## Background
A network of university laboratories studies robots that share benches with people. It needs a cobot arm on a cart station: a six-axis, battery-powered collaborative arm with a fork for trays. A small driverless vehicle tows it from room to room. The groups write their own joint control and repair their own joints, so the arm is built too. Their shared workshop, a small machine shop with two fitters, builds 30 stations a year.

## Goals
- Carry 5 kg at the tool flange: the tool and a 3.5 kg tray.
- Set a tray on a 900 mm bench, its middle 950 mm from the arm's vertical axis, repeating within 0.2 mm.
- Joint speed 180°/s; base and wrist turn 300° either way.
- Measure contact forces at the tool.
- Bring one tray along.
- Run 6 hours at 48 V; the arm draws 570 W at most.
- Cost €20,000 a station, with €15,000 for all tooling.

## Constraints
- The vehicle weighs 65 kg, tows 100 kg including the tray, and drives underneath, 400 mm wide and 250 mm high. Three 20 mm pins then rise to 386 mm above the floor: two 260 mm apart, the third 500 mm behind their middle. From each a 5 mm latch swings out to 21 mm from the pin's axis, its underside 13 mm below the tip.
- The station passes a door 900 mm wide and 2,000 mm high, and must not tip when the arm stops hard.
- The tray is 300 x 150 mm. Its floor stands 52 mm up on three 20 mm feet: two 140 mm apart, one 120 mm ahead on the middle line. Two holes 88 mm apart take 6 mm pins.
- Tool face to ISO 9409-1-50-4-M6. The foot fits existing bench plates: four M8 on a 132 mm circle.
- Dry rooms; the arm is wiped down (IP54). Emergency stops to ISO 13850.

## Design

## What the stretched arm asks for

The worst case is a full tray carried level at full stretch. The links are 425 and 392.2 mm. Axis 6 lies 99.7 mm further out and the tray's middle another 190 mm, so the tray hangs 1,107 mm from the shoulder. It alone asks 3.5 × 9.81 × 1.107 = 38 N m. With tool, wrists and links, I estimate 125 N m.

On a 900 mm bench, wrist 1 stands 92 mm below the shoulder. The links then reach √(817² − 92²) = 812 mm, and the tray's middle comes 1,110 mm from the vertical axis.

## Keeping a 95 kg station upright

The brakes of the arm's large joints slip at 220 to 270 N m, so a hard stop can pass 270 N m to the stand. The castors' swivel axes lie 250 mm fore and aft of the middle, and a wheel trails 30 mm. With its weight central, the station resists 95 × 9.81 × 0.22 = 205 N m. On its castors alone it can tip.

| Choice | Options | Decision |
|---|---|---|
| Hold the stand | braked castors; ballast; latch to the vehicle | Brakes stop rolling, not tipping. Ballast needs 65 / (9.81 × 0.22) = 30 kg, past the towing limit. Latch. |
| Place for the tray | beside an arm on the cabinet; in a niche under it | Beside the foot, the tray lies in the arm's swing. Pedestal with niche. |
| Reducer | planetary; strain wave | Backlash of 3 arcmin is about 1 mm at the tray. Strain wave. |
| Joint sizes | one; two | Large joints in the wrist add about 2.5 kg each, or 60 N m at the shoulder. Two sizes. |
| Housings | die cast; sand cast | Dies would take more than the tooling budget. Sand cast. |

Three receivers under the deck take the vehicle's pins. With the arm level, the rear latch must hold down 65 N m / 0.47 m = 138 N; about half of the vehicle's 638 N rests at that end. With the arm upright, a stop also pushes sideways at shoulder height, by 270 N m / 0.8 m = 340 N if the arm's mass acts at an estimated 0.8 m. That makes 270 + 340 × 1.22 = 685 N m at the floor for a moment, more than the 160 × 9.81 × 0.22 = 345 N m that weight and latches hold still, so a test must show how far the stand rocks. An arm that is level, points back and rises also lifts the stand at the shoulder, 285 mm behind the front wheels: 270 + 340 × 0.285 = 367 N m, again too much. Fold-out feet must stand more than 685 / (160 × 9.81) = 0.44 m from the middle on every side, and the arm may get power only with them down. The test must be run on these feet with the arm upright and then folded, since a folded arm's mass acts nearer the shoulder and pushes harder, if more briefly. Six sensors check pins and latches in two channels, and the arm gets power only while all six report.

The vehicle also sets the stand's inside: 285 mm under the end crossbars and 460 mm between castors that swing inward. Swung outward, they make the station 732 mm wide.

## Six joints from two modules

Base, shoulder and elbow share a 120 mm module; the wrists share one of 78 mm, with a longer housing at wrist 1. Each stacks output flange, gear, frameless motor, brake, encoders and drive board round a hollow centre for the wires. Motors at 3,000 rpm through 100:1 give 180°/s.

| Axis | Gravity load, N m | Drive rated / peak, N m |
|---|---|---|
| Base | none; carries the tilt | 135 / 150 |
| Shoulder | 125 | 135 / 150 |
| Elbow | about 50 | 135 / 150 |
| Wrist 1 | 13.8 | 14 / 28 |
| Wrist 2 | about 7 | 14 / 28 |
| Wrist 3 | none with the tool down | 14 / 28 |

At about 70% efficiency the large motor gives 2.15 × 100 × 0.7 = 150 N m. The gears are rated at 140 and 14 N m average, 204 and 36 N m peak. In the thinner arm tube the slip torque gives 270 N m / 8.2 cm³ = 33 MPa at the bored ends.

The brake is a toothed star, clamped on the rotor by a wave washer. A pin drops between its teeth when power goes. A large joint's star slips at 480 N × 2 faces × 0.1 × 26.8 mm = 2.6 N m, or 260 N m at the joint. Friction varies, so a shim is picked on the bench for 220 to 270 N m. That holds the loaded arm 1.75 times over. It exceeds the gear's 204 N m, but stays under the 369 N m that the gear bears in an emergency stop.

Large joints meet in V-flanges under two clamp halves, each connection clocked by a dowel. Two M5 screws at 4 N m pull about 4 kN each. Wrists join by a spigot and six M3 screws.

## A tray fork that stays level

The fork is 5 mm plate, thin enough to pass under the tray. Two 10 mm cheeks carry it to 154 mm from the front of the tool. Only 82 mm then hangs free before the tray's middle, and the tray's 35 N on its four pads makes it sag about 0.2 mm there. Held by the 80 mm body alone, it would sag about 0.9 mm. Two pins keep the tray from sliding in a stop, but nothing holds it down: it lifts off if a rising arm slows it by more than 9.81 m/s². The fork needs a catch, for which wrist 1 has only 0.2 N m left.

A force sensor sits behind the tool flange. The flange stands free in its housing with a 0.5 mm gap, so no seal carries force past the sensor.

## What thirty a year allows

| Pieces | Material | Process and what it asks |
|---|---|---|
| Stand | 6063-T6 profile, 30 x 30 | Sawn; M8 threads in the core |
| Deck, cabinet top, arm plate | 6061-T6, 8, 8 and 20 mm | Laser cut, drilled in jigs |
| Panels and covers | 5052-H32, 1.5 mm | Laser cut or punched, bent |
| Housings, elbow bend | A356 | Sand cast round one core; 2 mm stock on bores |
| Arm tubes, bells, plug | 6061-T6 | Turned from tube; pinned, bonded over 25 mm |
| Clamp halves, fork | 7075-T6 | Laser cut; clamp grooves turned |
| Rotor hubs | C45 | Turned in two chuckings |
| Brake stars | spring steel | Laser cut |
| Docking receivers | S235 | Turned, zinc plated |
| Joint caps; pendant shells | ASA; PETG | Printed, so no moulds |

Motors, gears, bearings, encoders, sensors, battery, controller and castors are bought.

## Power and cables

The battery holds 48 V × 40 Ah = 1,920 Wh. At an estimated mean of 240 W, 80% of it lasts 6.4 hours. A breaker isolates everything behind it. The arm's bus is limited to 20 A and runs from board to board through the hollow joints.

The camera in the tool needs a cable outside the arm. One turn of a large joint winds up 2π × 75 = 471 mm, so base and shoulder need 942 mm. A coil of 12.5 turns, 40 mm across, holds 1,571 mm; 60% of that plus the slack beside it would do, but stretches the coil from 69 mm to about 1 m, and spiral cables usually bear three to five times their closed length. It needs more turns, to be agreed with the maker. A second coil, for the wrists, needs more turns too, and the elbow has a plain loop.

## Building and opening it

1. Build each joint on the bench from its housing outward. Screw its bearing carrier down only after the rotor's bearing is in, so that the two line up.
2. Bolt up the stand, add the deck with posts and receivers, then the end panels, battery and controller.
3. Fit the cabinet top with the pedestal's posts, the covers, the arm plate and the pendant.
4. Bolt down the foot and add the arm link by link, then the tool.
5. Plug in the wiring, and close caps, back cover and side panels.

Each joint board lies under one cap. The battery comes out sideways once its side panel and front upright are off. That gap is 450 mm and the controller's foot 497 mm, so the controller needs the rear upright off too, and for that the pedestal's left cover.

## Check against the brief

| Target | Verdict |
|---|---|
| 5 kg at the flange | To be tested: at rest I estimate 125 of 135 N m at the shoulder, before the elbow gets its stronger gear, and 13.8 of 14 at wrist 1 |
| 950 mm at bench height | Met: 1,110 mm |
| Repeat within 0.2 mm | To be tested |
| 180°/s | Missed where the shoulder lifts a full tray at full stretch, for want of power. Otherwise to be tested: 3,000 rpm gives exactly 180°/s, with no margin for a low battery or a full tray; the motors must be wound for a higher speed, which takes more current, and the drive boards must be checked for it |
| Base and wrist 300° | Joints turn 360°; the cable coils need more turns, then a test |
| Contact forces | Missed with a full load: 49 N of the sensor's 50 N is used at rest. It must give way to one with a wider range, still to be worked out, which may read light touches less finely and can hardly be heavier, as wrist 1 has only 14 − 13.8 = 0.2 N m left |
| One tray aboard | Room met: the 300 mm tray has two feet in the 320 mm niche and the third on the cabinet top in front of it. Seat missed: the locators' 16 mm pegs need hollow feet, and their collars stand 3 mm high. They must become open rings round the feet |
| 6 hours; 570 W | Hours to be tested: 6.4 estimated. Power missed: a large joint at peak torque and full speed takes 150 × 3.14 / 0.7 = 673 W. The controller must cap the arm at 570 W, which leaves that joint at most 127 N m at full speed |
| €20,000; €15,000 tooling | Not costed; sand castings, prints and stock profile serve it, but quotes must be added up before release |
| 100 kg towed | To be weighed: 95 + 3.5 = 98.5 kg estimated, which leaves 1.5 kg for the feet, the stronger gears, the fork's catch and the longer coils; what they weigh beyond that must be saved elsewhere |
| Vehicle's room and pins | Room met: 460 x 285 mm passage for 400 x 250. Latches missed: their underside and the receivers' ledges both lie 373 mm up, without play. The ledges must be cut deeper, by the stand's tolerance in height, still to be worked out |
| Door | Met: 732 of 900 mm wide with the arm parked straight ahead, about 1,635 of 2,000 mm high |
| No tipping | Missed on the latches: 685 N m with the arm upright and 367 with it level, against 345. The fold-out feet must be added, and the rocking tested |
| Tray's holes, tool face, foot | Met: 6 mm pins 88 mm apart; four M6 on 50 mm; four M8 on 132 mm |
| IP54 arm; ISO 13850 | To be tested, once the pedestal stop's orange collar is changed for the yellow that ISO 13850 asks |

Weak spots:
- Wrist 1 has no room for a heavier or longer tray.
- At full stretch the shoulder has 25 N m left for acceleration. Lifting there at full speed takes 125 × 3.14 / 0.7 = 561 W, and the other 9 W cannot cover the motor's losses and five more joints, so a full tray must rise more slowly. This miss stays open: the buyer must allow it, or more power.
- Only one large joint can run at peak torque and full speed on the 20 A bus, and none within 570 W.
- The outside cable is not steered, so new paths close to the wrist are first run slowly.
- The louvred cabinet suits dry rooms only.

One more must be mended: the large gears' bearings are rated at about 258 N m of tilt. A slipping shoulder brake can pass 270 to the base's, and a slipping base brake about as much to the shoulder's and elbow's. All three joints must get a gear with a stronger bearing, chosen for the whole tilt of a hard stop and confirmed by the supplier; it may be larger and heavier, but the elbow joint can gain at most (135 − 125) / (9.81 × 0.425) = 2.4 kg before the shoulder passes its rated torque.

I have still to put these changes into the model that follows. The feet, the large joints' bearings, the fork's catch, the receivers' ledges and the quotes hold up its release; the motors' winding holds up only the orders for motors and drive boards, and the force sensor its own and the housing and tool flange cut to fit it.

design.py (build123d, millimetres) builds the pieces and their assembly, and ends with product, the parts list, where each made piece names the folder of its shop programs. Its other words: bodies: what moves as one, the first standing still; joins: how the copies of a body hold; joints: a tree, each at 0 in the pose drawn; stops: copies that meet at the end of a range; couples: gears, screws, belts and cables; springs: their two ends; cables: drawn only; order: each copy with the way it comes from, and how far; show: about six seconds of the product at work; bends: pressed aside as the other moves; yearly: how many are made in a year; spec: the ratings, loads, sizes and flows of such a product; drives: what moves each axis; tools: tool points with their payload; tolerances: datums, sizes and fits that matter, by piece. Part 1 of 5:

FILE: design.py
"""Six-axis collaborative arm with a fork tool, on a pedestal, a battery cabinet and a castor stand."""

import functools
import math
from collections import defaultdict, namedtuple
from types import SimpleNamespace

from build123d import *


# ---------------------------------------------------------------- fasteners
PITCH = {3: 0.5, 4: 0.7, 5: 0.8, 6: 1, 8: 1.25, 12: 1.75}
TAP_DRILL = {3: 2.5, 4: 3.3, 5: 4.2, 6: 5, 8: 6.8}
CLEARANCE = {3: 3.4, 4: 4.5, 5: 5.5, 6: 6.6, 8: 9}
SOCKET_HEAD = {3: (5.5, 2.5), 4: (7, 3), 5: (8.5, 4), 6: (10, 5), 8: (13, 6)}  # ISO 4762: head, key
BUTTON_HEAD = {3: (5.7, 1.65, 2), 4: (7.6, 2.2, 2.5), 6: (10.5, 3.3, 4)}  # ISO 7380: head, height, key
SUNK_KEY = {3: 2, 4: 2.5, 6: 4, 8: 5}  # ISO 10642
SUNK_HEAD = 2.24  # ISO 10642: head over thread
CLINCH_HOLE = 5.4  # M4 self-clinching nut
GLAND_THREAD = 12  # M12 x 1.5

# ---------------------------------------------------------------- stand
PROFILE, SLOT_W, SLOT_LIP, SLOT_ROOM, SLOT_DEEP = 30, 8.2, 2.1, 16.5, 9  # 30 x 30 profile, slot 8
DECK_W, DECK_L, DECK_T, DECK_TOP, DECK_CLIP = 640, 730, 8, 395, 14
LEG_X, LEG_Y = 298, 290
RAIL_Z = DECK_TOP - DECK_T - PROFILE / 2
TOP_RAIL_L = 716
CROSS_RAIL_YS = (-343, -110, 110, 343)
CROSSBAR_Z = 300
CROSS_L, LOW_RAIL_L = 2 * LEG_X - PROFILE, 2 * LEG_Y - PROFILE
CASTOR_D, CASTOR_W, CASTOR_H, CASTOR_TRAIL = 75, 25, 100, 30
CASTOR_PLATE, CASTOR_HOLES = (67, 77, 2.5), (51.5, 61.5)
CASTOR_IN = 40  # from the leg to the swivel axis
SHOE_W, SHOE_OUT, SHOE_IN, SHOE_T, SHOE_SCREW = 76, 25, 105, 10, 90  # the plate between leg and castor
LEG_FOOT = CASTOR_H + SHOE_T
LEG_L = RAIL_Z - PROFILE / 2 - LEG_FOOT
GUSSET, GUSSET_W, GUSSET_T, GUSSET_HOLE = 28, 26, 3.5, 18
DECK_SCREWS = [(sx * LEG_X, y) for sx in (-1, 1) for y in (-230, 0, 230)] + [(0, y) for y in CROSS_RAIL_YS[1:3]]
DOCKS = ((-130, -250), (130, -250), (0, 250))  # a receiver for each of the vehicle's three 20 mm latching pins
DOCK_D, DOCK_L, DOCK_FLANGE_D, DOCK_FLANGE_T, DOCK_PCD = 50, 40, 76, 5, 63
DOCK_BORE, DOCK_MOUTH_D, DOCK_CONE_L, DOCK_CATCH_D, DOCK_CATCH_DEEP = 20.5, 44, 16, 44, 14
LATCH_T, LATCH_SENSOR_X, SENSING_GAP = 5, 17, 1  # each pin's latch swings out over the ledge, to 21 from its axis toward +x, and lies under a sensor there
LATCH_SENSOR_DROP = DOCK_CATCH_DEEP - LATCH_T - SENSING_GAP
DOCK_SENSORS = {"Dock sensor": [Vector(*at) for at in DOCKS], "Latch sensor": [Vector(x + LATCH_SENSOR_X, y, -LATCH_SENSOR_DROP) for x, y in DOCKS]}  # their faces, from the deck's underside

# ---------------------------------------------------------------- cabinet
CAB_W, CAB_L, CAB_TOP, CAB_TOP_T = 410, 680, 685, 8
CAB_POST_L = CAB_TOP - CAB_TOP_T - DECK_TOP
CORNER, CORNER_R, CORNER_SCREW, GROOVE_W, GROOVE_DEEP, GROOVE_IN = 20, 10, 11, 2, 5, 2
SHEET, BEND_R = 1.5, 1.5
PANEL_IN = GROOVE_IN + (GROOVE_W - SHEET) / 2  # the panels lie this far behind the corner posts
PANEL_H = CAB_POST_L - 0.5
END_PANEL_W, SIDE_PANEL_L = (size - 2 * (CORNER - GROOVE_DEEP) - 1 for size in (CAB_W, CAB_L))
END_FLANGE_W, END_FLANGE, END_RELIEF, END_SCREW_IN, END_SCREW_XS = CAB_W - 2 * CORNER - 1, 22, 4, 14, (-155, 0, 155)  # each end panel is folded in and screwed to deck and top
END_PANEL_Y = CAB_L / 2 - PANEL_IN - SHEET  # its inner face
END_SCREWS = [(x, sy * (END_PANEL_Y - END_SCREW_IN)) for sy in (-1, 1) for x in END_SCREW_XS]
UPRIGHT_T, UPRIGHT_W, UPRIGHT_Y, UPRIGHT_SCREW = 12, 50, 155, 15
UPRIGHT_X = CAB_W / 2 - PANEL_IN - SHEET - UPRIGHT_T / 2
SIDE_SCREW_ZS = (67, 265)
CAB_SCREWS = [(sx * x, sy * y) for x, y in ((CAB_W / 2 - CORNER_SCREW, CAB_L / 2 - CORNER_SCREW), (UPRIGHT_X, UPRIGHT_Y - UPRIGHT_SCREW)) for sx in (-1, 1) for sy in (-1, 1)]
# Fittings of the front panel: middle (across, above the deck), face (wide, high), screws apart (across, up), opening (wide, high)
Fitting = namedtuple("Fitting", "at face screws opening")
AERIAL = Fitting((-113, 240), (34, 40), (0, 28), (12, 12))
GAUGE = Fitting((66, 248), (66, 20), (54, 0), (30, 10))
LAMP = Fitting((0, 207), (150, 30), (120, 0), (12, 12))
BREAKER = Fitting((91, 146), (45, 68), (0, 58), (22, 44))
CHARGER = Fitting((-113, 51), (34, 42), (0, 32), (20, 20))
PORTS = Fitting((0, 22), (104, 24), (90, 0), (66, 12))
HATCH = Fitting((0, 271), (170, 19), (156, 0), (130, 9))
FITTINGS = (AERIAL, GAUGE, LAMP, BREAKER, CHARGER, PORTS, HATCH)
LAMP_D, LAMP_L, LAMP_LENS, LAMP_OUT, HOOD_OUT, HOOD_UP = 40, 170, 80, 26, 34, 22
FAN_AT, FAN, FAN_DEEP, FAN_SCREWS = (0, 135), 60, 25, 50
GRILLE = ((22, 27.5), (11, 15))  # rings of four slots: inner and outer radius
GRILLE_SPOKE = 5
LOUVRE_L, LOUVRE_W, LOUVRE_H, LOUVRE_ZS = 50, 9, 4, (48, 62, 76)
VENT_L, VENT_W, VENT_GRID = 60, 5, (80, 14, 3, 6)
LOCATORS = ((-70, -65), (70, -65))
SPARE_SEAT_Y = -15  # a tapped hole behind each locator, for a backstop; a screw closes it
SENSOR_AT = (0, -185)
BATTERY_AT, BATTERY, BATTERY_SCREWS = (92, -50), (170, 330, 215), (130, 356)
CONTROLLER_AT, CONTROLLER, CONTROLLER_SCREWS = (-96, 20), (168, 451, 150), (130, 475)
RAILS_AT, RAIL_L, RAIL_SCREWS = ((92, 225), (92, -290)), 170, 154  # 35 mm top-hat rails
RISER_AT, GROMMET_D, GROMMET_BORE = (0, 125), 28, 23  # the cables' way through the cabinet's top

# ---------------------------------------------------------------- pedestal and pendant
PED_W, PED_FRONT, PED_BACK, ARM_Z, ARM_PLATE_T = 400, -110, 190, 1060, 20
PED_H = ARM_Z - ARM_PLATE_T - CAB_TOP
NICHE_W, NICHE_BACK = 320, 55
POST, POST_X, PANEL_SCREW_X, COVER_FLANGE = 30, 181.5, 188, 25
POST_YS = (PED_FRONT + 2 * SHEET + POST / 2, PED_BACK - 2 * SHEET - POST / 2)
POSTS = [(sx * POST_X, y) for y in POST_YS for sx in (1, -1)]
SPINE_W, SPINE_T, SEAM_SCREW_X = 40, 12, 10  # the bar behind the niche's seam
SPINE_AT = (0, NICHE_BACK + SHEET + SPINE_T / 2)
PED_SCREW_ZS = (20, PED_H / 2, PED_H - 20)
COVER_GAP = 0.5  # above and below each sheet, so that the plates seat on the posts
COVER_H, COVER_SCREW_ZS = PED_H - 2 * COVER_GAP, [z - COVER_GAP for z in PED_SCREW_ZS]
KEYS_AT, KEYS, KEYS_SCREWS, KEYS_WINDOW = (45, 135), (220, 84), (202, 66), (180, 50)  # button plate: along the side, above the cabinet
BUTTON_YS, STOP_Y, BUTTON_HOLE = (-22, 27), 95, 16.2
HANGER_AT, HANGER_W, HANGER_H, HANGER_OUT, HANGER_FLANGE, HANGER_SCREWS = (12, 300), 130, 70, 13, 20, (150, 46)
STUDS, STUD_D, STUD_SHOULDER, STUD_DROP = 100, 6, 4, 20  # the pendant hangs by two studs
PENDANT_W, PENDANT_H, PENDANT_SHOULDER, PENDANT_PEAK, PENDANT_R = 300, 231, 205, 110, 18
PENDANT_BACK_T, PENDANT_FRONT_T, PENDANT_WALL, PENDANT_STUD_V = 25, 13, 3, 142
SCREEN, SCREEN_V, DISPLAY = (246, 154), 100, (262, 170, 9)
PENDANT_STOP, PENDANT_POWER, STOP_RING_D, STOP_RING_T = (0, 207), (42, 207), 34, 1.5
PENDANT_FREEDRIVE, PENDANT_LIP, PENDANT_PLAY, DISPLAY_POSTS = (-42, 207), 2, 0.3, (220, 130)
PENDANT_SCREWS = [(su * u, v) for su in (-1, 1) for u, v in ((140, 24), (140, 180), (68, 208))]
GLANDS = ((180, -58), (180, 22))  # tool cable, pendant cable

# ---------------------------------------------------------------- arm
ARM_AT = (0, 65)
SHOULDER_HEIGHT, UPPER_ARM, FOREARM = 162.5, 425, 392.2
ELBOW_OFFSET, WRIST_1_OFFSET, FLANGE_OFFSET = 131, 126.3, 99.6
BASE_TURN, UPPER_ARM_RISE, FOREARM_RISE, TOOL_TURN = -12, 56, -39, -8
RIM_SLOPE, CAP_WALL, CAP_LIP, GASKET_T, GASKET_GAP = 18, 2.5, 1, 2, 1.3  # the cap seats on its standoffs, and squeezes the foam by 35 %
RATIO, BUS_VOLTS, PAYLOAD = 100, 48, 5
CAST_STOCK = 2
CARRIER_SCREW_ANGLES, BRAKE_ANGLE = (80, 155, 205, 280), 110
BOARD_T, BOARD_LIFT, RING_T, RING_LIFT, READER = 1.6, 6, 2.5, 0.9, (4, 6, 1.8)  # the heads read across 0.8 mm
SOLENOID_D, SOLENOID_H, SOLENOID_THREAD, BRAKE_GAP = 12, 16, 8, 0.7
STAR_TEETH, STAR_FLANK, STAR_FILLET = 6, 80, 2
SHIM_T = 0.3  # picked from 0.1 to 0.5, to set the brake's slip torque
ARMATURE_D, ARMATURE_H, BRAKE_SPRING_L = 7, 6, 5
WEAR_RING_T, FLAT_RING_T, FLAT_RING_LIP, FLAT_RING_PRESS, NOTCH_R = 1, 1.5, 0.8, 0.2, 5.5
PILOT_L, STATOR_ROOM, BEARING_PRESS, BEARING_BOND = 2.5, 0.5, 0.01, 0.03
REGISTER_PLAY, CARRIER_BOND = 0.02, 0.1  # on the diameter: the gear's h7 spigot at its mean size, and the glue line in which the rotor's rear bearing sets in line with the gear
STATOR_STEP, GUARD_ROOF = 3, 1.5
BUSH_L, BUSH_COLLAR = 6, 1.2
BRAKE_SOCKET, THIN_LEAD_D = (5, 6, 4), 1
OUTLET_R, OUTLET_ANGLE = 19.5, 60  # the large board's fused socket for the wrists' thinner wires


def joint_sizes(**sizes):
    """A joint stands about the point where its barrel (z, cap up) crosses its port (+x). The levels inside follow from the gear's seat and the carrier's ledge."""
    s = SimpleNamespace(**sizes)
    s.output_z = -s.out + s.flange_t
    s.seat_z = s.output_z + s.gear_out
    s.input_z = s.output_z - 1 + s.gear_l
    s.skirt_z = -s.out + s.skirt_gap
    s.stator_z = s.ledge_z - s.pilot_h - STATOR_ROOM - s.stack
    s.star_z = s.stator_z + s.stack + s.winding + s.star_lift
    s.shim_z = s.star_z + s.star_t + s.washer_t
    s.clip_z = s.shim_z + SHIM_T
    s.plate_z = s.clip_z + s.clip_t + 0.7
    s.bearing_z = s.plate_z + s.lip_t
    s.carrier_z = s.bearing_z + s.bearing_w
    s.ring_z = s.carrier_z + RING_LIFT
    s.board_z = s.carrier_z + BOARD_LIFT
    s.post_z = s.board_z + BOARD_T + s.post_h
    s.tube_z = -s.out + s.tube_seat
    s.tube_l = s.ring_z + RING_T - s.tube_z
    s.brake_stroke = s.star_t + BRAKE_GAP
    return s


LARGE = joint_sizes(  # base, shoulder, elbow
    name="Large", length="Large", large=True, od=120, port_d=114, out=66, side=72, top=84, rim_z=49, blend=10, crown=10, skirt_gap=8, room_d=111, mouth_d=107, port_room_d=105,
    gear=25, gear_od=115, gear_ft=9, gear_pcd=102, gear_n=12, gear_m=4, gear_body=90, gear_depth=27.5, gear_out=21, gear_l=55.5, gear_bore=29, gear_shaft=35,
    output_d=76, output_pcd=57, input_d=42, input_pcd=35.5, register=14, gear_screw=16, flange_t=7, output_screw=12, wear_id=111,
    stator_d=85, stack=20, winding=5.5, gap_d=63, rotor_bore=51, stator_rim=2.2, ledge_z=28, pilot_h=2.5, seat_ring_h=18,
    journal=50, hub_bore=45, collar_d=57, star_lift=2.5, star_t=2, star_tip=39.5, star_root=30, star_tooth=10, brake_r=37.5, pin_d=5, washer_t=1.9, washer_n=480, clip_t=2, clip_groove=47, clip_lug=6.9, clip_b=5.1,
    washer_free=4, washer_form="two nested turns of 0.7, four waves", shim_d=62, slip=(2.2, 2.7),
    bearing_d=65, bearing_w=7, lip_t=1.5, carrier_d=106, carrier_bore=82.6, carrier_m=4, carrier_r=47.5, carrier_screw=30, notch_x=38, guard_x=43, notch_w=32,
    guide_bore=35, guide_d=47, ring_bore=25, bush_wall=1,
    post_r=48, post_angles=(45, 135, 225, 315), post_h=15, cap_screw=12, board_d=105, tube_d=22, tube_bore=19, tube_seat=-3, motor_ring_d=58, output_ring_d=38,
    wire_d=3, lead_d=2, socket=(12, 14, 8), sockets=((-27, 0), (26, 12)), motor_socket=(12, 16, 8), motor_socket_at=(26, -9), brake_socket=(5, 39), wire_x=48,
    socket_pin=1.7, rated=135, peak=150, bus_amps=20, phase_amps=15.2)
WRIST_SIZES = dict(
    name="Wrist", length="Wrist", large=False, od=78, port_d=76, out=52, side=47.7, top=52, rim_z=27, blend=6, crown=7.5, skirt_gap=1.4, room_d=69, mouth_d=72, port_room_d=60,
    gear=14, gear_od=74, gear_ft=7, gear_pcd=64, gear_n=8, gear_m=3, gear_body=54, gear_depth=26, gear_out=19, gear_l=52.5, gear_bore=14, gear_shaft=18,
    output_d=45, output_pcd=34, input_d=27, input_pcd=20, register=11, gear_screw=12, flange_t=3, output_screw=10, wear_id=71,
    stator_d=60, stack=10, winding=4.5, gap_d=43, rotor_bore=33, stator_rim=1.8, ledge_z=12.5, pilot_h=0, seat_ring_h=12,
    journal=30, hub_bore=26, collar_d=37, star_lift=2, star_t=1.5, star_tip=27.5, star_root=20, star_tooth=8, brake_r=26.2, pin_d=4, washer_t=0.8, washer_n=85, clip_t=1.5, clip_groove=28.6, clip_lug=5, clip_b=3.5,
    washer_free=2.8, washer_form="one turn of 0.45, three waves", shim_d=42, slip=(0.25, 0.31),
    bearing_d=37, bearing_w=4, lip_t=1, carrier_d=70.8, carrier_bore=58.4, carrier_m=3, carrier_r=32.6, carrier_screw=22, notch_x=25, guard_x=30.4, notch_w=24,
    guide_bore=20, guide_d=27, ring_bore=15, bush_wall=0.5,
    post_r=31.5, post_angles=(60, 180, 300), post_h=10, cap_screw=6, board_d=70.8, tube_d=12, tube_bore=10, tube_seat=-6.5, motor_ring_d=38, output_ring_d=24,
    wire_d=2, lead_d=1.6, socket=(8, 6, 6), sockets=((-14, 0), (19, 8)), motor_socket=(8, 10, 6), motor_socket_at=(19, -5.5), brake_socket=(5, 28), wire_x=33,
    socket_pin=1.1, rated=14, peak=28, bus_amps=7, phase_amps=5.5)
WRIST = joint_sizes(**WRIST_SIZES)
LONG_WRIST = joint_sizes(**{**WRIST_SIZES, "length": "Long wrist", "out": WRIST_1_OFFSET - WRIST.side})

# The clamped connection of the large size: two V-flanges, a spigot and a dowel
VEE_RIM_R, VEE_RIM_T, VEE_ANGLE, NECK_R, NECK_L = 45.5, 2.4, 15, 42, 7
SPIGOT_D, SPIGOT_L, DOWEL_R, DOWEL_D, DOWEL_L, DOWEL_OUT = 70, 4, 38.8, 4, 10, 4
CLAMP_D, CLAMP_W, CLAMP_PLAY, CLAMP_SLIT, CLAMP_SCREW_X, CLAMP_SEAT, CLAMP_POCKET, CLAMP_MOUTH = 114, 12, 0.5, 1, 50, 12.5, 9, 8
# The screwed connection of the wrist size: a spigot and six radial screws
SOCKET_D, SOCKET_DEEP, PLUG_L, BAND_D, BAND_W, RADIAL_AT, RADIAL_N = 64, 8.5, 8, 73.4, 8, 3.7, 6
FIT = 0.04  # off the diameter of a spigot
BOND = 0.06  # glue line, on the diameter

FOOT_D, FOOT_RIM, FOOT_BORE, FOOT_PCD, FOOT_SEAT, FOOT_POCKET, FOOT_PIN_R = 149, 12, 113, 132, 26, 14, 65
FOOT_H = SHOULDER_HEIGHT - LARGE.out
ARM_CABLE_AT = (0, 100)
BEND_LEG = ELBOW_OFFSET - LARGE.out
BEND_WALL = 4
UPPER_TUBE_D, FORE_TUBE_D, TUBE_WALL = 86, 75, 2
BELL_L, BELL_RIM, BELL_LAP, BELL_BORE, PLUG_COLLAR, PLUG_BORE = 30, 2.5, 25, 64, 3, 50
KEY_AT, KEY_L = 4, 6  # a pin in each spigot, and a notch in each end of a tube, keep the joints' axes parallel
UPPER_TUBE_L = UPPER_ARM - 2 * (LARGE.side + BELL_L)
FORE_TUBE_L = FOREARM - BEND_LEG - BELL_L - PLUG_COLLAR - WRIST.side
STRAP_W, STRAP_T, TOOL_CABLE_D = 18, 2.5, 5
UPPER_STRAPS, FORE_STRAPS = (135, 300), (140, 295)
COIL_D, COIL_PITCH, COIL_TURNS = 40, 5.5, 12.5  # the tool cable's two heat-set retractile coils: mean diameter, pitch at rest and turns
SHOULDER_COIL = (65, -105, -45)  # its lower end, behind the shoulder: outward, forward and up
WRIST_COIL = (-13, 125, 13)  # its far end, behind the flange strap and in that strap's frame
ELBOW_LOOP = ((120, -130, -5), (180, -65, 40), (155, 22, -65))  # outward, forward and up from the elbow

# Sensor and tool flange, measured from the tool face
SENSOR_HOUSING_L, FLANGE_PROUD, SENSOR_WEB, SENSOR_D, SENSOR_H, SENSOR_PCDS = FLANGE_OFFSET - WRIST.out, 6.5, 3, 58, 13, (48, 40)
FLANGE_D, FLANGE_T, FLANGE_PCD, FLANGE_RECESS, FLANGE_RECESS_DEEP, FLANGE_PIN = 63, 11.6, 50, 31.5, 6, 6  # ISO 9409-1-50-4-M6
SENSOR_PILOT_D, SENSOR_PILOT_L, SENSOR_PIN_ANGLES = 24, 2, (0, 157.5)  # each face of the sensor has a pilot and a pin
LABYRINTH_Z, LABYRINTH_D, LABYRINTH_W = 9.3, 60, 1.6  # the flange touches only the sensor: it stands free in the housing's bore, and a groove in that gap catches splashes
TOOL_SOCKET_Z, SOCKET_FLAT_X, SOCKET_FLAT_H = 33, 36, 12
ADAPTER_D, ADAPTER_H, ADAPTER_PCD = 74, 30, 44
ADAPTER_GROOVE_Z, ADAPTER_GROOVE_W, ADAPTER_GROOVE_DEEP = -8, 2, 1.5
ADAPTER_POCKET_D, ADAPTER_POCKET_DEEP, ADAPTER_PINS = 34, 24, 60
TOOL_W, TOOL_FRONT, TOOL_BODY_L, TOOL_H, WINDOW_W = 116, -46, 80, 52, 54
TOOL_WALL, TOOL_FRONT_WALL, TOOL_POCKET_R = 8, 5, 10
CHEEK_T, CHEEK_TOP_L, CHEEK_L, CHEEK_STEP, CHEEK_TIP = 10, 104, 154, 14, 12
FORK_L, FORK_T, TINE_W, PAD_L, PAD_T = 310, 5, 28, 44, 3
# The tray is the user's: 300 x 150, with two holes for the fork's pins, on three feet that hold its floor 52 mm up, two on the locators and one on the sensor
TRAY_KG, TRAY_L, TRAY_ROOM, TRAY_PIN_D, TRAY_PIN_L, PADS_APART = 3.5, 150, 7, 6, 16, 96
TRAY_PIN_Y = CHEEK_L + TRAY_ROOM + TRAY_L / 2  # the tray lies clear of the cheeks, on all four pads
PAD_YS = (TRAY_PIN_Y - PADS_APART / 2, TRAY_PIN_Y + PADS_APART / 2)
PIN_PRESS = 0.02  # only their fit holds the tray pins and the adapter's dowels (ISO 2338, m6), so their seats take an undersize reamer
FACE_T, FACE_WINDOW_ZS, FACE_SCREW_X, FACE_SCREW_ZS = 2, (6, 41), 32, (4, 26, 48)
CHEEK_SCREWS, FORK_SCREW_YS = ((18, 26), (66, 26)), (40, 90, 140)
CAMERA, CAMERA_IN, CAMERA_SCREWS = (52, 30, 30), 8, 30
CAMERA_PLUG_D, CAMERA_PLUG_L = 15, 45  # M12

UP = (Align.CENTER, Align.CENTER, Align.MIN)
DOWN = (Align.CENTER, Align.CENTER, Align.MAX)
X, Y, Z = Vector(1, 0, 0), Vector(0, 1, 0), Vector(0, 0, 1)


# ================================================================ features
# A hole: where it starts, its way, diameter and depth; tap (thread, depth), sink (diameter), bore (diameter, depth), ream
Drilled = namedtuple("Drilled", "at along d depth tap sink bore ream", defaults=(None, None, None, False))


def polar(r, angle, z=0):
    return Vector(r * math.cos(math.radians(angle)), r * math.sin(math.radians(angle)), z)


def circle_of(pcd, count, z=0, start=0):
    return [polar(pcd / 2, start + 360 * k / count, z) for k in range(count)]


def grid_of(apart, at=(0, 0), z=0):
    return [Vector(at[0] + u, at[1] + v, z) for u in sorted({-apart[0] / 2, apart[0] / 2}) for v in sorted({-apart[1] / 2, apart[1] / 2})]


def cleared(points, along, m, depth, sunk=False, bore=None):
    """Clearance holes for screws of thread m."""
    return [Drilled(Vector(p), along, CLEARANCE[m], depth, sink=round(SUNK_HEAD * m, 2) if sunk else None, bore=bore) for p in points]


def tapped(points, along, m, depth, through=False):
    """Tapped holes; a blind one is drilled three pitches deeper."""
    return [Drilled(Vector(p), along, TAP_DRILL[m], depth if through else depth + 3 * PITCH[m], tap=(m, depth)) for p in points]


def drill(holes):
    """Cuts holes into the part that is being built."""
    cutters = []
    for hole in holes:
        d = hole.tap[0] if hole.tap else hole.d
        section = [(0, 0), (d / 2, 0)]
        if hole.sink:
            section = [(0, 0), (hole.sink / 2, 0), (d / 2, (hole.sink - d) / 2)]
        if hole.bore:
            section = [(0, 0), (hole.bore[0] / 2, 0), (hole.bore[0] / 2, hole.bore[1]), (d / 2, hole.bore[1])]
        if hole.tap and hole.tap[1] < hole.depth:
            section += [(d / 2, hole.tap[1]), (hole.d / 2, hole.tap[1])]
        section += [(section[-1][0], hole.depth), (0, hole.depth)]
        cutters.append(Solid.revolve(half_section(section), 360, Axis.Z).moved(Location(Plane(hole.at, z_dir=hole.along))))
    add(cutters, mode=Mode.SUBTRACT)


def outline(points):
    """A face in XY through corners (u, v); a third number rounds that corner."""
    face = Face(Wire.make_polygon([(p[0], p[1], 0) for p in points]))
    for u, v, radius in (p for p in points if len(p) > 2):
        face = face.fillet_2d(radius, [face.vertices().sort_by_distance((u, v, 0))[0]])
    return face


def half_section(points):
    """The section (r, z) of a round piece, ready to revolve about z."""
    return outline(points).rotate(Axis.X, 90)


def ring_section(inner_d, outer_d, z0, z1):
    return [(inner_d / 2, z0), (outer_d / 2, z0), (outer_d / 2, z1), (inner_d / 2, z1)]


def make_turned(section, holes=()):
    with BuildPart() as piece:
        revolve(half_section(section), Axis.Z)
        if holes:
            drill(holes)
    return piece.part


def make_plate(face, thickness, holes=()):
    with BuildPart() as plate:
        extrude(face, amount=thickness, dir=Z)
        if holes:
            drill(holes)
    return plate.part


def rounded(width, height, radius, at=(0, 0)):
    return [(at[0] + su * width / 2, at[1] + sv * height / 2, radius) for su, sv in ((-1, -1), (1, -1), (1, 1), (-1, 1))]


def make_folded(line, height, holes=(), windows=()):
    """Sheet bent along upright lines. The middle of the sheet follows line, in plan; windows are (plane, outline) on its flanges."""
    with BuildPart() as sheet:
        with BuildSketch():
            with BuildLine():
                FilletPolyline(*line, radius=BEND_R + SHEET / 2)
            trace(line_width=SHEET)
        extrude(amount=height)
        for plane, corners in windows:
            extrude(plane * outline(corners), amount=SHEET, both=True, mode=Mode.SUBTRACT)
        drill(holes)
    return sheet.part


# ================================================================ joints of the arm
def vee_half_width(r):
    return VEE_RIM_T + (VEE_RIM_R - r) * math.tan(math.radians(VEE_ANGLE))


# Sections of a V-flange, with z from the face on which the two flanges meet
VEE = [(VEE_RIM_R, 0), (VEE_RIM_R, VEE_RIM_T), (NECK_R, vee_half_width(NECK_R)), (NECK_R, NECK_L)]
VEE_SPIGOT = [((SPIGOT_D - FIT) / 2 - 0.5, -SPIGOT_L), ((SPIGOT_D - FIT) / 2, 0.5 - SPIGOT_L), ((SPIGOT_D - FIT) / 2, 0)]
VEE_SOCKET = [(SPIGOT_D / 2, 0.5), (SPIGOT_D / 2 + 0.5, 0)]
WRIST_PLUG = [((SOCKET_D - FIT) / 2 - 0.5, -PLUG_L), ((SOCKET_D - FIT) / 2, 0.5 - PLUG_L), ((SOCKET_D - FIT) / 2, 0)]
DOWEL_SEAT = [Drilled(Y * DOWEL_R, Z, DOWEL_D, DOWEL_L - DOWEL_OUT + 1, ream=True)]
RADIAL_ANGLES = [360 * k / RADIAL_N for k in range(RADIAL_N)]
PLUG_THREADS = [h for a in RADIAL_ANGLES for h in tapped([polar((SOCKET_D - FIT) / 2, a, -RADIAL_AT)], -polar(1, a), 3, 7)]


def dowel_hole(mouth):
    """The dowel's hole in a socket; z of the plane mouth points out of the piece."""
    return [Drilled(mouth.from_local_coords(Y * DOWEL_R), -mouth.z_dir, DOWEL_D + 0.1, DOWEL_OUT + 1)]


def radial_holes(mouth):
    """The six countersunk holes round a wrist socket."""
    ways = [mouth.x_dir.rotate(Axis((0, 0, 0), mouth.z_dir), a) for a in RADIAL_ANGLES]
    return [h for way in ways for h in cleared([mouth.origin - mouth.z_dir * RADIAL_AT + way * (BAND_D / 2)], -way, 3, (BAND_D - SOCKET_D) / 2 + 0.2, sunk=True)]


def port_plane(s):
    return Plane((s.side, 0, 0), x_dir=Y, z_dir=X)


def rim_plane(s, lift=0):
    """The slanted face on which the cap sits, high on the side of the port."""
    return Plane.XY.offset(s.rim_z).rotated((0, -RIM_SLOPE, 0)).offset(lift)


@functools.cache
def housing_skin(od, port_d, blend):
    """Barrel and port, blended, and still too long."""
    with BuildPart() as skin:
        Cylinder(od / 2, 3 * od, rotation=(0, 0, 180))
        Cylinder(port_d / 2, od, rotation=(0, 90, 0), align=UP)
        fillet([e for e in skin.edges() if e.geom_type not in (GeomType.CIRCLE, GeomType.LINE)], blend)
    return skin.part


def housing_core(s, beyond=0):
    """The hollow as cast: barrel and port, less the ring that seats the gear and the ring that seats the stator."""
    room, low, high = s.room_d / 2, s.skirt_z - CAST_STOCK - beyond, s.rim_z + 0.2 * s.od + beyond
    gear_top, gear_r, skirt_r = s.seat_z + s.register, s.gear_body / 2 - CAST_STOCK, s.gear_od / 2 - CAST_STOCK
    ring_low, ring_top, ring_r = s.ledge_z - s.seat_ring_h, s.ledge_z + CAST_STOCK, s.stator_d / 2 - CAST_STOCK - 1
    step_z, sleeve_r = s.stator_z - STATOR_STEP, s.stator_d / 2 + 5
    underside = [(ring_r, step_z, 2), (sleeve_r, step_z, 2), (sleeve_r, ring_low, 2)] if s.large else [(ring_r, ring_low, 2)]
    notch_low = min(ring_low, step_z) - 1
    with BuildPart() as core:
        with Locations(Plane.YZ):
            Cylinder(s.port_room_d / 2, s.side - NECK_L - 4.5 if s.large else s.side + CAST_STOCK + beyond, align=UP)
        if s.large:
            fillet(core.edges().filter_by(GeomType.CIRCLE).sort_by(Axis.X)[-1], 3)
        split(bisect_by=Plane.XY.offset(max(gear_top + 1, -s.port_room_d)))
        with Locations(Plane.YZ.offset(s.od / 2 - 3)):
            Cylinder((SPIGOT_D if s.large else SOCKET_D) / 2 - CAST_STOCK - 0.5, s.side + CAST_STOCK + beyond - s.od / 2 + 3, align=UP)
        revolve(half_section([(0, low), (skirt_r, low), (skirt_r, s.seat_z - CAST_STOCK, 3), (gear_r, s.seat_z - CAST_STOCK, 2), (gear_r, gear_top, 2), (room, gear_top, 3), (room, high), (0, high)]), Axis.Z)
        revolve(half_section([*underside, (room + 0.6, ring_low, 2), (room + 0.6, ring_top, 2), (ring_r, ring_top, 2)]), Axis.Z, mode=Mode.SUBTRACT)
        with Locations((0, 0, notch_low)):  # the wires' way past the stator
            Box(room + 2, s.notch_w, ring_top + 1 - notch_low, align=(Align.MIN, Align.CENTER, Align.MIN))
    return core.part


def housing_bores(s):
    """Section of all that is machined on the barrel's axis: skirt, gear seat and register, the stator's shoulder and seat, ledge."""
    skirt, register, stator, mouth = s.gear_od / 2 + 0.25, s.gear_body / 2, (s.stator_d + BOND) / 2, s.mouth_d / 2
    step, gear_top = s.stator_d / 2 - s.stator_rim + 0.8, s.seat_z + s.register + 1
    between = [(step, gear_top)] if step < register else [(register, s.stator_z - 2 * STATOR_STEP), (step, s.stator_z - 2 * STATOR_STEP)]
    return [(0, s.skirt_z), (skirt, s.skirt_z), (skirt, s.seat_z), (register, s.seat_z), (register, gear_top), *between, (step, s.stator_z), (stator, s.stator_z),
            (stator, s.ledge_z - 0.4), (stator + 0.4, s.ledge_z), (mouth, s.ledge_z), (mouth, s.top), (0, s.top)]


def gear_threads(s):
    return tapped(circle_of(s.gear_pcd, s.gear_n, s.seat_z, 180 / s.gear_n), Z, s.gear_m, s.gear_screw - s.gear_ft + 1.5)


def carrier_threads(s):
    return tapped([polar(s.carrier_r, a, s.ledge_z) for a in CARRIER_SCREW_ANGLES], -Z, s.carrier_m, s.carrier_screw - (s.carrier_z - s.ledge_z) + 1)


def port_holes(s):
    return dowel_hole(port_plane(s)) if s.large else radial_holes(port_plane(s))


def make_housing(s):
    port = port_plane(s)
    with BuildPart() as housing:
        add(housing_skin(s.od, s.port_d, s.blend))
        split(bisect_by=Plane.XY.offset(s.skirt_z))
        split(bisect_by=rim_plane(s), keep=Keep.BOTTOM)
        split(bisect_by=port.offset(-NECK_L if s.large else -BAND_W), keep=Keep.BOTTOM)
        mouth = [(0, 0), *VEE, (0, NECK_L)] if s.large else ring_section(0, BAND_D, 0, BAND_W)
        add(Solid.revolve(half_section([(r, -z) for r, z in mouth]), 360, Axis.Z).moved(port.location))
        add(housing_core(s), mode=Mode.SUBTRACT)
        revolve(half_section(housing_bores(s)), Axis.Z, mode=Mode.SUBTRACT)
        d, deep = (SPIGOT_D, s.side - s.od / 2 + 1) if s.large else (SOCKET_D, SOCKET_DEEP)
        add(Solid.revolve(half_section([(0, 0), (d / 2 + 0.5, 0), (d / 2, -0.5), (d / 2, -deep), (0, -deep)]), 360, Axis.Z).moved(port.location), mode=Mode.SUBTRACT)
        drill(gear_threads(s) + carrier_threads(s) + port_holes(s))
    return housing.part


def cap_holes(s):
    seat = s.post_z + s.cap_screw - (5.5 if s.large else 4)
    return cleared([polar(s.post_r, a, s.top) for a in s.post_angles], -Z, 3, s.top - s.post_z, bore=(6.4, s.top - seat))


def make_cap(s):
    r, low = s.od / 2, s.rim_z - s.od / 4
    with BuildPart() as cap:
        Cylinder(r + CAP_LIP, s.top, align=UP)  # the lip round the rim
        split(bisect_by=rim_plane(s, GASKET_GAP + 3), keep=Keep.BOTTOM)
        fillet(cap.edges().filter_by(GeomType.ELLIPSE), 0.9 * CAP_LIP)
        revolve(half_section([(0, low), (r, low), (r, s.top, s.crown), (0, s.top)]), Axis.Z)
        revolve(half_section([(0, 0), (r - CAP_WALL, 0), (r - CAP_WALL, s.top - CAP_WALL, s.crown - CAP_WALL), (0, s.top - CAP_WALL)]), Axis.Z, mode=Mode.SUBTRACT)
        with Locations([polar(s.post_r, a, s.post_z) for a in s.post_angles]):  # screw bosses
            Cylinder(4.7, s.top - s.post_z - 2, align=UP)
        split(bisect_by=rim_plane(s, GASKET_GAP))
        drill(cap_holes(s))
    return cap.part


def gasket_face(s):
    stretch = 1 / math.cos(math.radians(RIM_SLOPE))
    with BuildSketch() as flat:
        Ellipse(s.od / 2 * stretch, s.od / 2)
        Ellipse((s.od / 2 - CAP_WALL) * stretch, s.od / 2 - CAP_WALL, mode=Mode.SUBTRACT)
    return flat.face()


def make_gasket(s):
    return make_plate(gasket_face(s), GASKET_T)


def wear_ring_section(s):
    """Its collar lies on the skirt's end, at z = 0."""
    spigot = (s.gear_od + 0.5 + 0.08) / 2  # pressed into the skirt
    return [(s.wear_id / 2, -WEAR_RING_T), (s.od / 2 - 0.5, -WEAR_RING_T), (s.od / 2 - 0.5, 0), (spigot, 0), (spigot, 1.7), (spigot - 0.3, 2), (s.wear_id / 2, 2)]


def make_wear_ring(s):
    return make_turned(wear_ring_section(s))


def output_flange_section(s):
    """z = 0 is the face that meets the next link. The small ring centres it on the gear's output."""
    pilot, tube = s.gear_shaft / 2 + 2.5 - FIT / 2, (s.tube_d + BOND) / 2
    outside = [*VEE_SPIGOT, *VEE] if s.large else [*WRIST_PLUG, (35, 0), (35, s.flange_t)]
    low = outside[0][1]
    return [(s.tube_bore / 2 + 0.5, low), *outside, (pilot, s.flange_t), (pilot, s.flange_t + PILOT_L - 0.3), (pilot - 0.3, s.flange_t + PILOT_L), (pilot - 1.8, s.flange_t + PILOT_L), (pilot - 1.8, s.flange_t - 1.5), (tube + 0.4, s.flange_t - 1.5),
            (tube, s.flange_t - 1.9), (tube, s.tube_seat), (s.tube_bore / 2, s.tube_seat), (s.tube_bore / 2, low + 0.5)]


def output_holes(s):
    low = SPIGOT_L if s.large else PLUG_L
    head = SOCKET_HEAD[s.gear_m][0] + 0.5
    return cleared(circle_of(s.output_pcd, s.gear_n, -low, 180 / s.gear_n), Z, s.gear_m, low + s.flange_t, bore=(head, s.gear_m + 2 * (not s.large)))


def output_flange_holes(s):
    return output_holes(s) + (DOWEL_SEAT if s.large else PLUG_THREADS)


def make_output_flange(s):
    return make_turned(output_flange_section(s), output_flange_holes(s))


def cable_tube_section(s):
    return ring_section(s.tube_bore, s.tube_d, 0, s.tube_l)


def make_cable_tube(s):
    return make_turned(cable_tube_section(s))


HUB_WEB, HUB_SOCKET = 2.5, 3.5


def hub_section(s):
    """Rotor hub: socket for the gear's input, seat of the magnet ring, collar, journal for brake star, bearing and encoder ring, and seat of the guide bearing."""
    seat, journal, low, top = (s.rotor_bore - BOND) / 2, (s.journal + BEARING_PRESS) / 2, s.input_z - HUB_SOCKET, s.ring_z + RING_T
    collar, guide = s.stator_z + s.stack + 2, (s.guide_d + BEARING_BOND) / 2
    return [(s.input_d / 2 + 0.4, low), (seat - 0.5, low), (seat, low + 0.5), (seat, collar), (s.collar_d / 2, collar), (s.collar_d / 2, s.star_z), (journal, s.star_z),
            (journal, s.clip_z), (s.clip_groove / 2, s.clip_z), (s.clip_groove / 2, s.clip_z + s.clip_t + 0.1), (journal, s.clip_z + s.clip_t + 0.1), (journal, top - 0.4), (journal - 0.4, top),
            (guide + 0.3, top), (guide, top - 0.3), (guide, s.bearing_z), (s.hub_bore / 2, s.bearing_z),
            (s.hub_bore / 2, s.input_z + HUB_WEB), (s.gear_bore / 2, s.input_z + HUB_WEB), (s.gear_bore / 2, s.input_z), ((s.input_d + FIT) / 2, s.input_z), ((s.input_d + FIT) / 2, low + 0.4)]


def make_hub(s):
    return make_turned(hub_section(s), hub_holes(s))


def hub_holes(s):
    return cleared(circle_of(s.input_pcd, 6, s.input_z + HUB_WEB), -Z, 3, HUB_WEB)


def encoder_hub_section(s):
    """It carries the free end of the cable tube in the guide bearing, and the output's encoder ring on a shoulder."""
    bore, journal, seat, low, top = (s.tube_d + BOND) / 2, (s.guide_bore + BEARING_PRESS) / 2, s.ring_bore / 2, s.plate_z, s.ring_z + RING_T
    return [(bore + 0.4, low), (journal + 1, low), (journal + 1, s.bearing_z), (journal, s.bearing_z), (journal, s.ring_z - 0.4), (journal - 0.4, s.ring_z), (seat, s.ring_z),
            (seat, top - 0.3), (seat - 0.3, top), (bore, top), (bore, low + 0.4)]


def make_encoder_hub(s):
    return make_turned(encoder_hub_section(s))


def star_face(s):
    """Brake star: the pin drops between two teeth."""
    half = 180 / STAR_TEETH
    with BuildSketch() as star:
        Circle(s.star_root)
        with PolarLocations(s.star_root - 2, STAR_TEETH, BRAKE_ANGLE + half):
            Trapezoid(s.star_tooth, s.star_tip - s.star_root + 2, STAR_FLANK, rotation=-90, align=(Align.CENTER, Align.MIN))
        fillet([v for v in star.vertices() if Vector(v).length < s.star_root + 0.1 and len([e for e in star.edges().filter_by(GeomType.LINE) if e.distance_to(v) < 0.01])], STAR_FILLET)
        Circle(s.journal / 2 + 0.15, mode=Mode.SUBTRACT)
    return star.face()


def make_brake_star(s):
    return make_plate(star_face(s), s.star_t)


def carrier_section(s):
    """Bearing carrier: a cup that stands on the ledge, centred by a pilot."""
    bore, outer, seat = s.carrier_bore / 2, s.carrier_d / 2, (s.bearing_d + CARRIER_BOND) / 2
    if s.large:
        pilot = (s.stator_d + BOND - FIT) / 2
        foot = [(bore, s.ledge_z - s.pilot_h), (pilot - 0.3, s.ledge_z - s.pilot_h), (pilot, s.ledge_z - s.pilot_h + 0.3), (pilot, s.ledge_z), (outer, s.ledge_z)]
    else:
        pilot = (s.mouth_d - FIT) / 2
        foot = [(bore, s.ledge_z), (pilot - 0.4, s.ledge_z), (pilot, s.ledge_z + 0.4), (pilot, s.ledge_z + 5), (outer, s.ledge_z + 5.6)]
    return [*foot, (outer, s.carrier_z), (seat + 0.4, s.carrier_z), (seat, s.carrier_z - 0.4), (seat, s.bearing_z), (seat - 1, s.bearing_z), (seat - 1, s.plate_z), (bore, s.plate_z)]


def carrier_screw_holes(s):
    return cleared([polar(s.carrier_r, a, s.carrier_z) for a in CARRIER_SCREW_ANGLES], -Z, s.carrier_m, s.carrier_z - s.ledge_z)


def carrier_holes(s):
    plate = s.carrier_z - s.plate_z
    solenoid = Drilled(polar(s.brake_r, BRAKE_ANGLE, s.carrier_z), -Z, SOLENOID_THREAD - 0.8, plate + 3, tap=(SOLENOID_THREAD, plate + 1))
    return carrier_screw_holes(s) + tapped([polar(s.post_r, a, s.carrier_z) for a in s.post_angles], -Z, 3, 7) + [solenoid]


def cable_notch(s, x):
    return [(x, -s.notch_w / 2, NOTCH_R), (s.od, -s.notch_w / 2), (s.od, s.notch_w / 2), (x, s.notch_w / 2, NOTCH_R)]


def carrier_notches(s):
    """The wires' way, as (x of its wall, z of its floor): beside the brake star the cup's wall stays, as a guard."""
    return (s.notch_x, s.plate_z + GUARD_ROOF), (s.guard_x, s.ledge_z - s.pilot_h)


def make_carrier(s):
    with BuildPart() as carrier:
        revolve(half_section(carrier_section(s)), Axis.Z)
        for x, floor in carrier_notches(s):
            extrude(Pos(Z=floor) * outline(cable_notch(s, x)), amount=s.top, dir=Z, mode=Mode.SUBTRACT)
        drill(carrier_holes(s))
    return carrier.part


def socket_pins(size):
    """The power pins of a board socket, from pin 1."""
    return [(su * size[0] / 4, sv * size[1] / 4) for su, sv in ((-1, 1), (-1, -1), (1, -1), (1, 1))]


OUTLET = Rot(Z=OUTLET_ANGLE + 180) * Pos(X=-OUTLET_R)  # it faces the centre tube


def board_face(s):
    """Drive board: a hole for the centre tube's wires, a notch for the port's, and one round the brake solenoid."""
    with BuildSketch() as board:
        Circle(s.board_d / 2)
        add(outline(cable_notch(s, s.notch_x)), mode=Mode.SUBTRACT)
        with Locations(Location(polar(s.brake_r + 15, BRAKE_ANGLE), BRAKE_ANGLE)):
            SlotCenterToCenter(30, SOLENOID_D + 2, mode=Mode.SUBTRACT)
        Circle(s.tube_bore / 2 + 0.5, mode=Mode.SUBTRACT)
        with Locations([polar(s.post_r, a) for a in s.post_angles]):
            Circle(1.6, mode=Mode.SUBTRACT)
        for at, pins in [*((at, socket_pins(s.socket)) for at in s.sockets), (s.motor_socket_at, socket_pins(s.motor_socket)[:3])]:
            with Locations([Vector(at) + Vector(pin) for pin in pins]):
                Circle(s.socket_pin / 2, mode=Mode.SUBTRACT)
        if s.large:
            with Locations([OUTLET * Pos(*pin) for pin in socket_pins(WRIST.socket)]):
                Circle(WRIST.socket_pin / 2, mode=Mode.SUBTRACT)
    return board.face()


def make_board(s):
    return make_plate(board_face(s), BOARD_T)


def reader_places(s):
    """The two read heads hang under the board, each over its ring."""
    return [polar((s.motor_ring_d + s.journal) / 4, 135), polar((s.output_ring_d + s.tube_d) / 4 + 0.5, 90)]


def clamp_section():
    inner, floor = NECK_R + CLAMP_PLAY, VEE_RIM_R + CLAMP_PLAY
    return [(inner, -CLAMP_W / 2), (CLAMP_D / 2, -CLAMP_W / 2), (CLAMP_D / 2, CLAMP_W / 2), (inner, CLAMP_W / 2),
            (inner, vee_half_width(inner)), (floor, vee_half_width(floor)), (floor, -vee_half_width(floor)), (inner, -vee_half_width(inner))]


CLAMP_SCREW_HOLE = cleared([(CLAMP_SCREW_X, CLAMP_D / 2, 0)], -Y, 5, (CLAMP_D - CLAMP_SLIT) / 2, bore=(CLAMP_POCKET, CLAMP_D / 2 - CLAMP_SEAT))
CLAMP_THREAD = tapped([(-CLAMP_SCREW_X, CLAMP_SLIT / 2, 0)], Y, 5, 13.5)

def make_clamp_half():
    with BuildPart() as half:
        revolve(half_section(clamp_section()), Axis.Z)
        split(bisect_by=Plane.XZ.offset(-CLAMP_SLIT / 2), keep=Keep.BOTTOM)
        with BuildSketch(Plane.XZ.offset(-CLAMP_SEAT)):  # the seat of the screw's head is open to the outside
            with Locations((CLAMP_SCREW_X + 5, 0)):
                Rectangle(10, CLAMP_MOUTH)
        extrude(amount=-CLAMP_D / 2, mode=Mode.SUBTRACT)
        drill(CLAMP_SCREW_HOLE + CLAMP_THREAD)
    return half.part


# A flat ring is stretched by 2 % over its connection; one edge bears on the socket's shoulder, the other on the wear ring
LARGE_FLAT_RING = [(r, side * (NECK_L + FLAT_RING_PRESS - back)) for side in (1, -1)
                   for r, back in ((CLAMP_D / 2 + FLAT_RING_T, 0), (LARGE.wear_id / 2, 0), (LARGE.wear_id / 2, FLAT_RING_LIP), (CLAMP_D / 2 - 0.2, FLAT_RING_LIP))[::side]]
WRIST_FLAT_RING = ring_section(BAND_D - 1.5, BAND_D + 2 * FLAT_RING_T, -BAND_W - FLAT_RING_PRESS, WRIST.skirt_gap - WEAR_RING_T + FLAT_RING_PRESS)


# ================================================================ links of the arm
FOOT_SECTION = [(FOOT_BORE / 2, 0), (FOOT_D / 2, 0), (FOOT_D / 2, FOOT_RIM), (LARGE.port_d / 2, FOOT_H - NECK_L), *[(r, FOOT_H - z) for r, z in (VEE_SOCKET + VEE)[::-1]],
                (SPIGOT_D / 2, FOOT_H - NECK_L - 5), (FOOT_BORE / 2 - 3, FOOT_H - NECK_L - 5), (FOOT_BORE / 2, FOOT_H - NECK_L - 30)]
FOOT_BOLTS = [Drilled(p, -Z, 8.5, FOOT_SEAT) for p in circle_of(FOOT_PCD, 4, FOOT_SEAT, 45)]  # four M8 on 132
FOOT_PINS = [Drilled(p, Z, 8.1, 10) for p in circle_of(2 * FOOT_PIN_R, 2)]
FOOT_MOUTH = Plane.XY.offset(FOOT_H)


def make_foot():
    with BuildPart() as foot:
        revolve(half_section(FOOT_SECTION), Axis.Z)
        with BuildSketch(Plane.XY.offset(FOOT_SEAT)):  # pockets for the bolts' heads
            with PolarLocations(FOOT_PCD / 2 + 10, 4, 45):
                SlotCenterToCenter(20, FOOT_POCKET)
        extrude(amount=FOOT_H, mode=Mode.SUBTRACT)
        drill(FOOT_BOLTS + FOOT_PINS + dowel_hole(FOOT_MOUTH))
    return foot.part


# The elbow bend turns from +z, where the elbow's output meets it, to +x, where the forearm leaves
BEND_MOUTHS = (Plane((0, 0, BEND_LEG), x_dir=X, z_dir=Z), Plane((BEND_LEG, 0, 0), x_dir=Y, z_dir=X))
BEND_RADIUS = BEND_LEG - NECK_L
BEND_AXIS = Axis((BEND_RADIUS, 0, BEND_RADIUS), -Y)


def bend_body(d, cut_back=0):
    """A quarter torus between the two flanges, with so much taken off each end."""
    with BuildPart() as body:
        with BuildSketch(Plane.XY.offset(BEND_RADIUS)):
            Circle(d / 2)
        revolve(axis=BEND_AXIS, revolution_arc=90)
        for mouth in BEND_MOUTHS if cut_back else ():
            split(bisect_by=mouth.offset(-NECK_L - cut_back), keep=Keep.BOTTOM)
    return body.part


def bend_core(beyond=0):
    with BuildPart() as core:
        add(bend_body(LARGE.port_d - 2 * BEND_WALL, BEND_WALL + 1))
        for mouth in BEND_MOUTHS:
            with Locations(mouth.offset(-NECK_L - BEND_WALL - 2)):
                Cylinder(SPIGOT_D / 2 - CAST_STOCK, NECK_L + BEND_WALL + 2 + CAST_STOCK + beyond, align=UP)
    return core.part


def make_elbow_bend():
    with BuildPart() as bend:
        add(bend_body(LARGE.port_d))
        for mouth in BEND_MOUTHS:
            add(Solid.revolve(half_section([(r, -z) for r, z in [(0, 0), *VEE, (0, NECK_L)]]), 360, Axis.Z).moved(mouth.location))
        add(bend_core(), mode=Mode.SUBTRACT)
        deep = NECK_L + BEND_WALL + 3
        for mouth in BEND_MOUTHS:
            add(Solid.revolve(half_section([(r, -z) for r, z in [(0, deep), (SPIGOT_D / 2, deep), *VEE_SOCKET, (0, 0)]]), 360, Axis.Z).moved(mouth.location), mode=Mode.SUBTRACT)
            drill(dowel_hole(mouth))
    return bend.part


def lap_section(tube_d, z):
    """The spigot that is bonded into a tube whose end lies at z."""
    lap = tube_d / 2 - TUBE_WALL - BOND / 2
    return [(tube_d / 2, z), (lap, z), (lap, z + BELL_LAP - 1), (lap - 0.6, z + BELL_LAP)]


def key_seat(tube_d, z, way):
    """The hole for the pin that clocks a tube whose end lies at z."""
    lap = tube_d / 2 - TUBE_WALL
    return [Drilled(way * lap + Z * (z + KEY_AT), -way, DOWEL_D, KEY_L, ream=True)]


def bell_holes(tube_d):
    return DOWEL_SEAT + key_seat(tube_d, BELL_L, Y)


def bell_section(tube_d):
    """The flared end of a tube, with its V-flange."""
    rim, inner = LARGE.port_d / 2, tube_d / 2 - TUBE_WALL - 2.5
    flare = [(rim, NECK_L), (rim, NECK_L + BELL_RIM), (tube_d / 2, NECK_L + BELL_RIM + 0.6 * (rim - tube_d / 2), 14)]
    inside = [(inner, BELL_L + BELL_LAP), (inner, NECK_L + 8), (BELL_BORE / 2, NECK_L + 2)] if inner > BELL_BORE / 2 + 2 else [(BELL_BORE / 2, BELL_L + BELL_LAP)]
    return [(BELL_BORE / 2, -SPIGOT_L), *VEE_SPIGOT, *VEE, *flare, *lap_section(tube_d, BELL_L), *inside]


def make_bell(tube_d):
    return make_turned(bell_section(tube_d), bell_holes(tube_d))


PLUG_SECTION = [(PLUG_BORE / 2 - 3, -PLUG_L), *WRIST_PLUG, (FORE_TUBE_D / 2, 0), *lap_section(FORE_TUBE_D, PLUG_COLLAR), (BELL_BORE / 2 + 1, PLUG_COLLAR + BELL_LAP), (BELL_BORE / 2 + 1, PLUG_COLLAR + 2), (PLUG_BORE / 2 - 3, 0)]
PLUG_KEY_SEAT = key_seat(FORE_TUBE_D, PLUG_COLLAR, -Y)


def make_forearm_plug():
    return make_turned(PLUG_SECTION, PLUG_THREADS + PLUG_KEY_SEAT)


def tube_section(d, length):
    """Each end is bored for the spigot that is bonded in."""
    seat, raw, deep = d / 2 - TUBE_WALL, d / 2 - TUBE_WALL - 0.5, BELL_LAP + 1
    return [(seat + 0.4, 0), (d / 2, 0), (d / 2, length), (seat + 0.4, length), (seat, length - 0.4), (seat, length - deep), (raw, length - deep - 0.5), (raw, deep + 0.5), (seat, deep), (seat, 0.4)]


KEY_NOTCH_W, KEY_NOTCH_AT = DOWEL_D + FIT, KEY_AT + 0.5


def make_tube(d, length):
    with BuildPart() as tube:
        revolve(half_section(tube_section(d, length)), Axis.Z)
        with BuildSketch(Plane.XZ):  # both notches lie on one line
            with Locations((0, 0), (0, length)):
                SlotCenterToCenter(2 * KEY_NOTCH_AT, KEY_NOTCH_W, rotation=90)
        extrude(amount=-d, mode=Mode.SUBTRACT)
    return tube.part


def make_upper_tube():
    return make_tube(UPPER_TUBE_D, UPPER_TUBE_L)


def make_forearm_tube():
    return make_tube(FORE_TUBE_D, FORE_TUBE_L)


SENSOR_TOP = FLANGE_T + SENSOR_H
SENSOR_MOUTH = Plane.XY.offset(SENSOR_HOUSING_L)
SENSOR_HOUSING_SECTION = [(SOCKET_D / 2, FLANGE_PROUD + 0.6), (SOCKET_D / 2 + 0.4, FLANGE_PROUD), (WRIST.port_d / 2 - 1, FLANGE_PROUD), (WRIST.port_d / 2, FLANGE_PROUD + 1), (WRIST.port_d / 2, SENSOR_HOUSING_L - BAND_W),
                          (BAND_D / 2, SENSOR_HOUSING_L - BAND_W), (BAND_D / 2, SENSOR_HOUSING_L), (SOCKET_D / 2 + 0.5, SENSOR_HOUSING_L), (SOCKET_D / 2, SENSOR_HOUSING_L - 0.5), (SOCKET_D / 2, SENSOR_TOP + SENSOR_WEB),
                          (SENSOR_PILOT_D / 2, SENSOR_TOP + SENSOR_WEB), (SENSOR_PILOT_D / 2, SENSOR_TOP + 0.3), (SENSOR_PILOT_D / 2 + 0.3, SENSOR_TOP), (SOCKET_D / 2, SENSOR_TOP)]
SENSOR_PINS = [polar(pcd / 2, angle, z) for pcd, angle, z in zip(SENSOR_PCDS, SENSOR_PIN_ANGLES, (SENSOR_TOP, FLANGE_T))]
SENSOR_WEB_HOLES = cleared(circle_of(SENSOR_PCDS[0], 4, SENSOR_TOP + SENSOR_WEB, 67.5), -Z, 4, SENSOR_WEB)
SENSOR_WEB_PIN_HOLE = [Drilled(SENSOR_PINS[0] + Z * SENSOR_WEB, -Z, DOWEL_D + 0.1, SENSOR_WEB)]
TOOL_SOCKET_HOLE = [Drilled(Vector(SOCKET_FLAT_X, 0, TOOL_SOCKET_Z), -X, 7, 4.4, tap=(8, 4.4))]  # M8 x 1
SENSOR_HOUSING_HOLES = SENSOR_WEB_HOLES + SENSOR_WEB_PIN_HOLE + radial_holes(SENSOR_MOUTH) + TOOL_SOCKET_HOLE
LABYRINTH = [(r, LABYRINTH_Z + side * LABYRINTH_W / 2) for side in (-1, 1) for r in (FLANGE_D / 2, LABYRINTH_D / 2)[::-side]]


def sensor_pilot(z):
    r = (SENSOR_PILOT_D - FIT) / 2
    return [(r, z), (r, z + SENSOR_PILOT_L - 0.3), (r - 0.3, z + SENSOR_PILOT_L), (0, z + SENSOR_PILOT_L)]


FLANGE_SECTION = [(0, FLANGE_RECESS_DEEP), (FLANGE_RECESS / 2, FLANGE_RECESS_DEEP), (FLANGE_RECESS / 2, 0.5), (FLANGE_RECESS / 2 + 0.5, 0), (FLANGE_D / 2 - 0.5, 0), (FLANGE_D / 2, 0.5),
                  *LABYRINTH, (FLANGE_D / 2, FLANGE_T), *sensor_pilot(FLANGE_T)]
FLANGE_HOLES = (tapped(circle_of(FLANGE_PCD, 4, 0, 45), Z, 6, FLANGE_T, through=True) + [Drilled(Y * FLANGE_PCD / 2, Z, FLANGE_PIN, 7, ream=True)]
                + tapped(circle_of(SENSOR_PCDS[1], 4, FLANGE_T, 22.5), -Z, 4, 6.5) + [Drilled(SENSOR_PINS[1], -Z, DOWEL_D, DOWEL_L - DOWEL_OUT + 1, ream=True)])
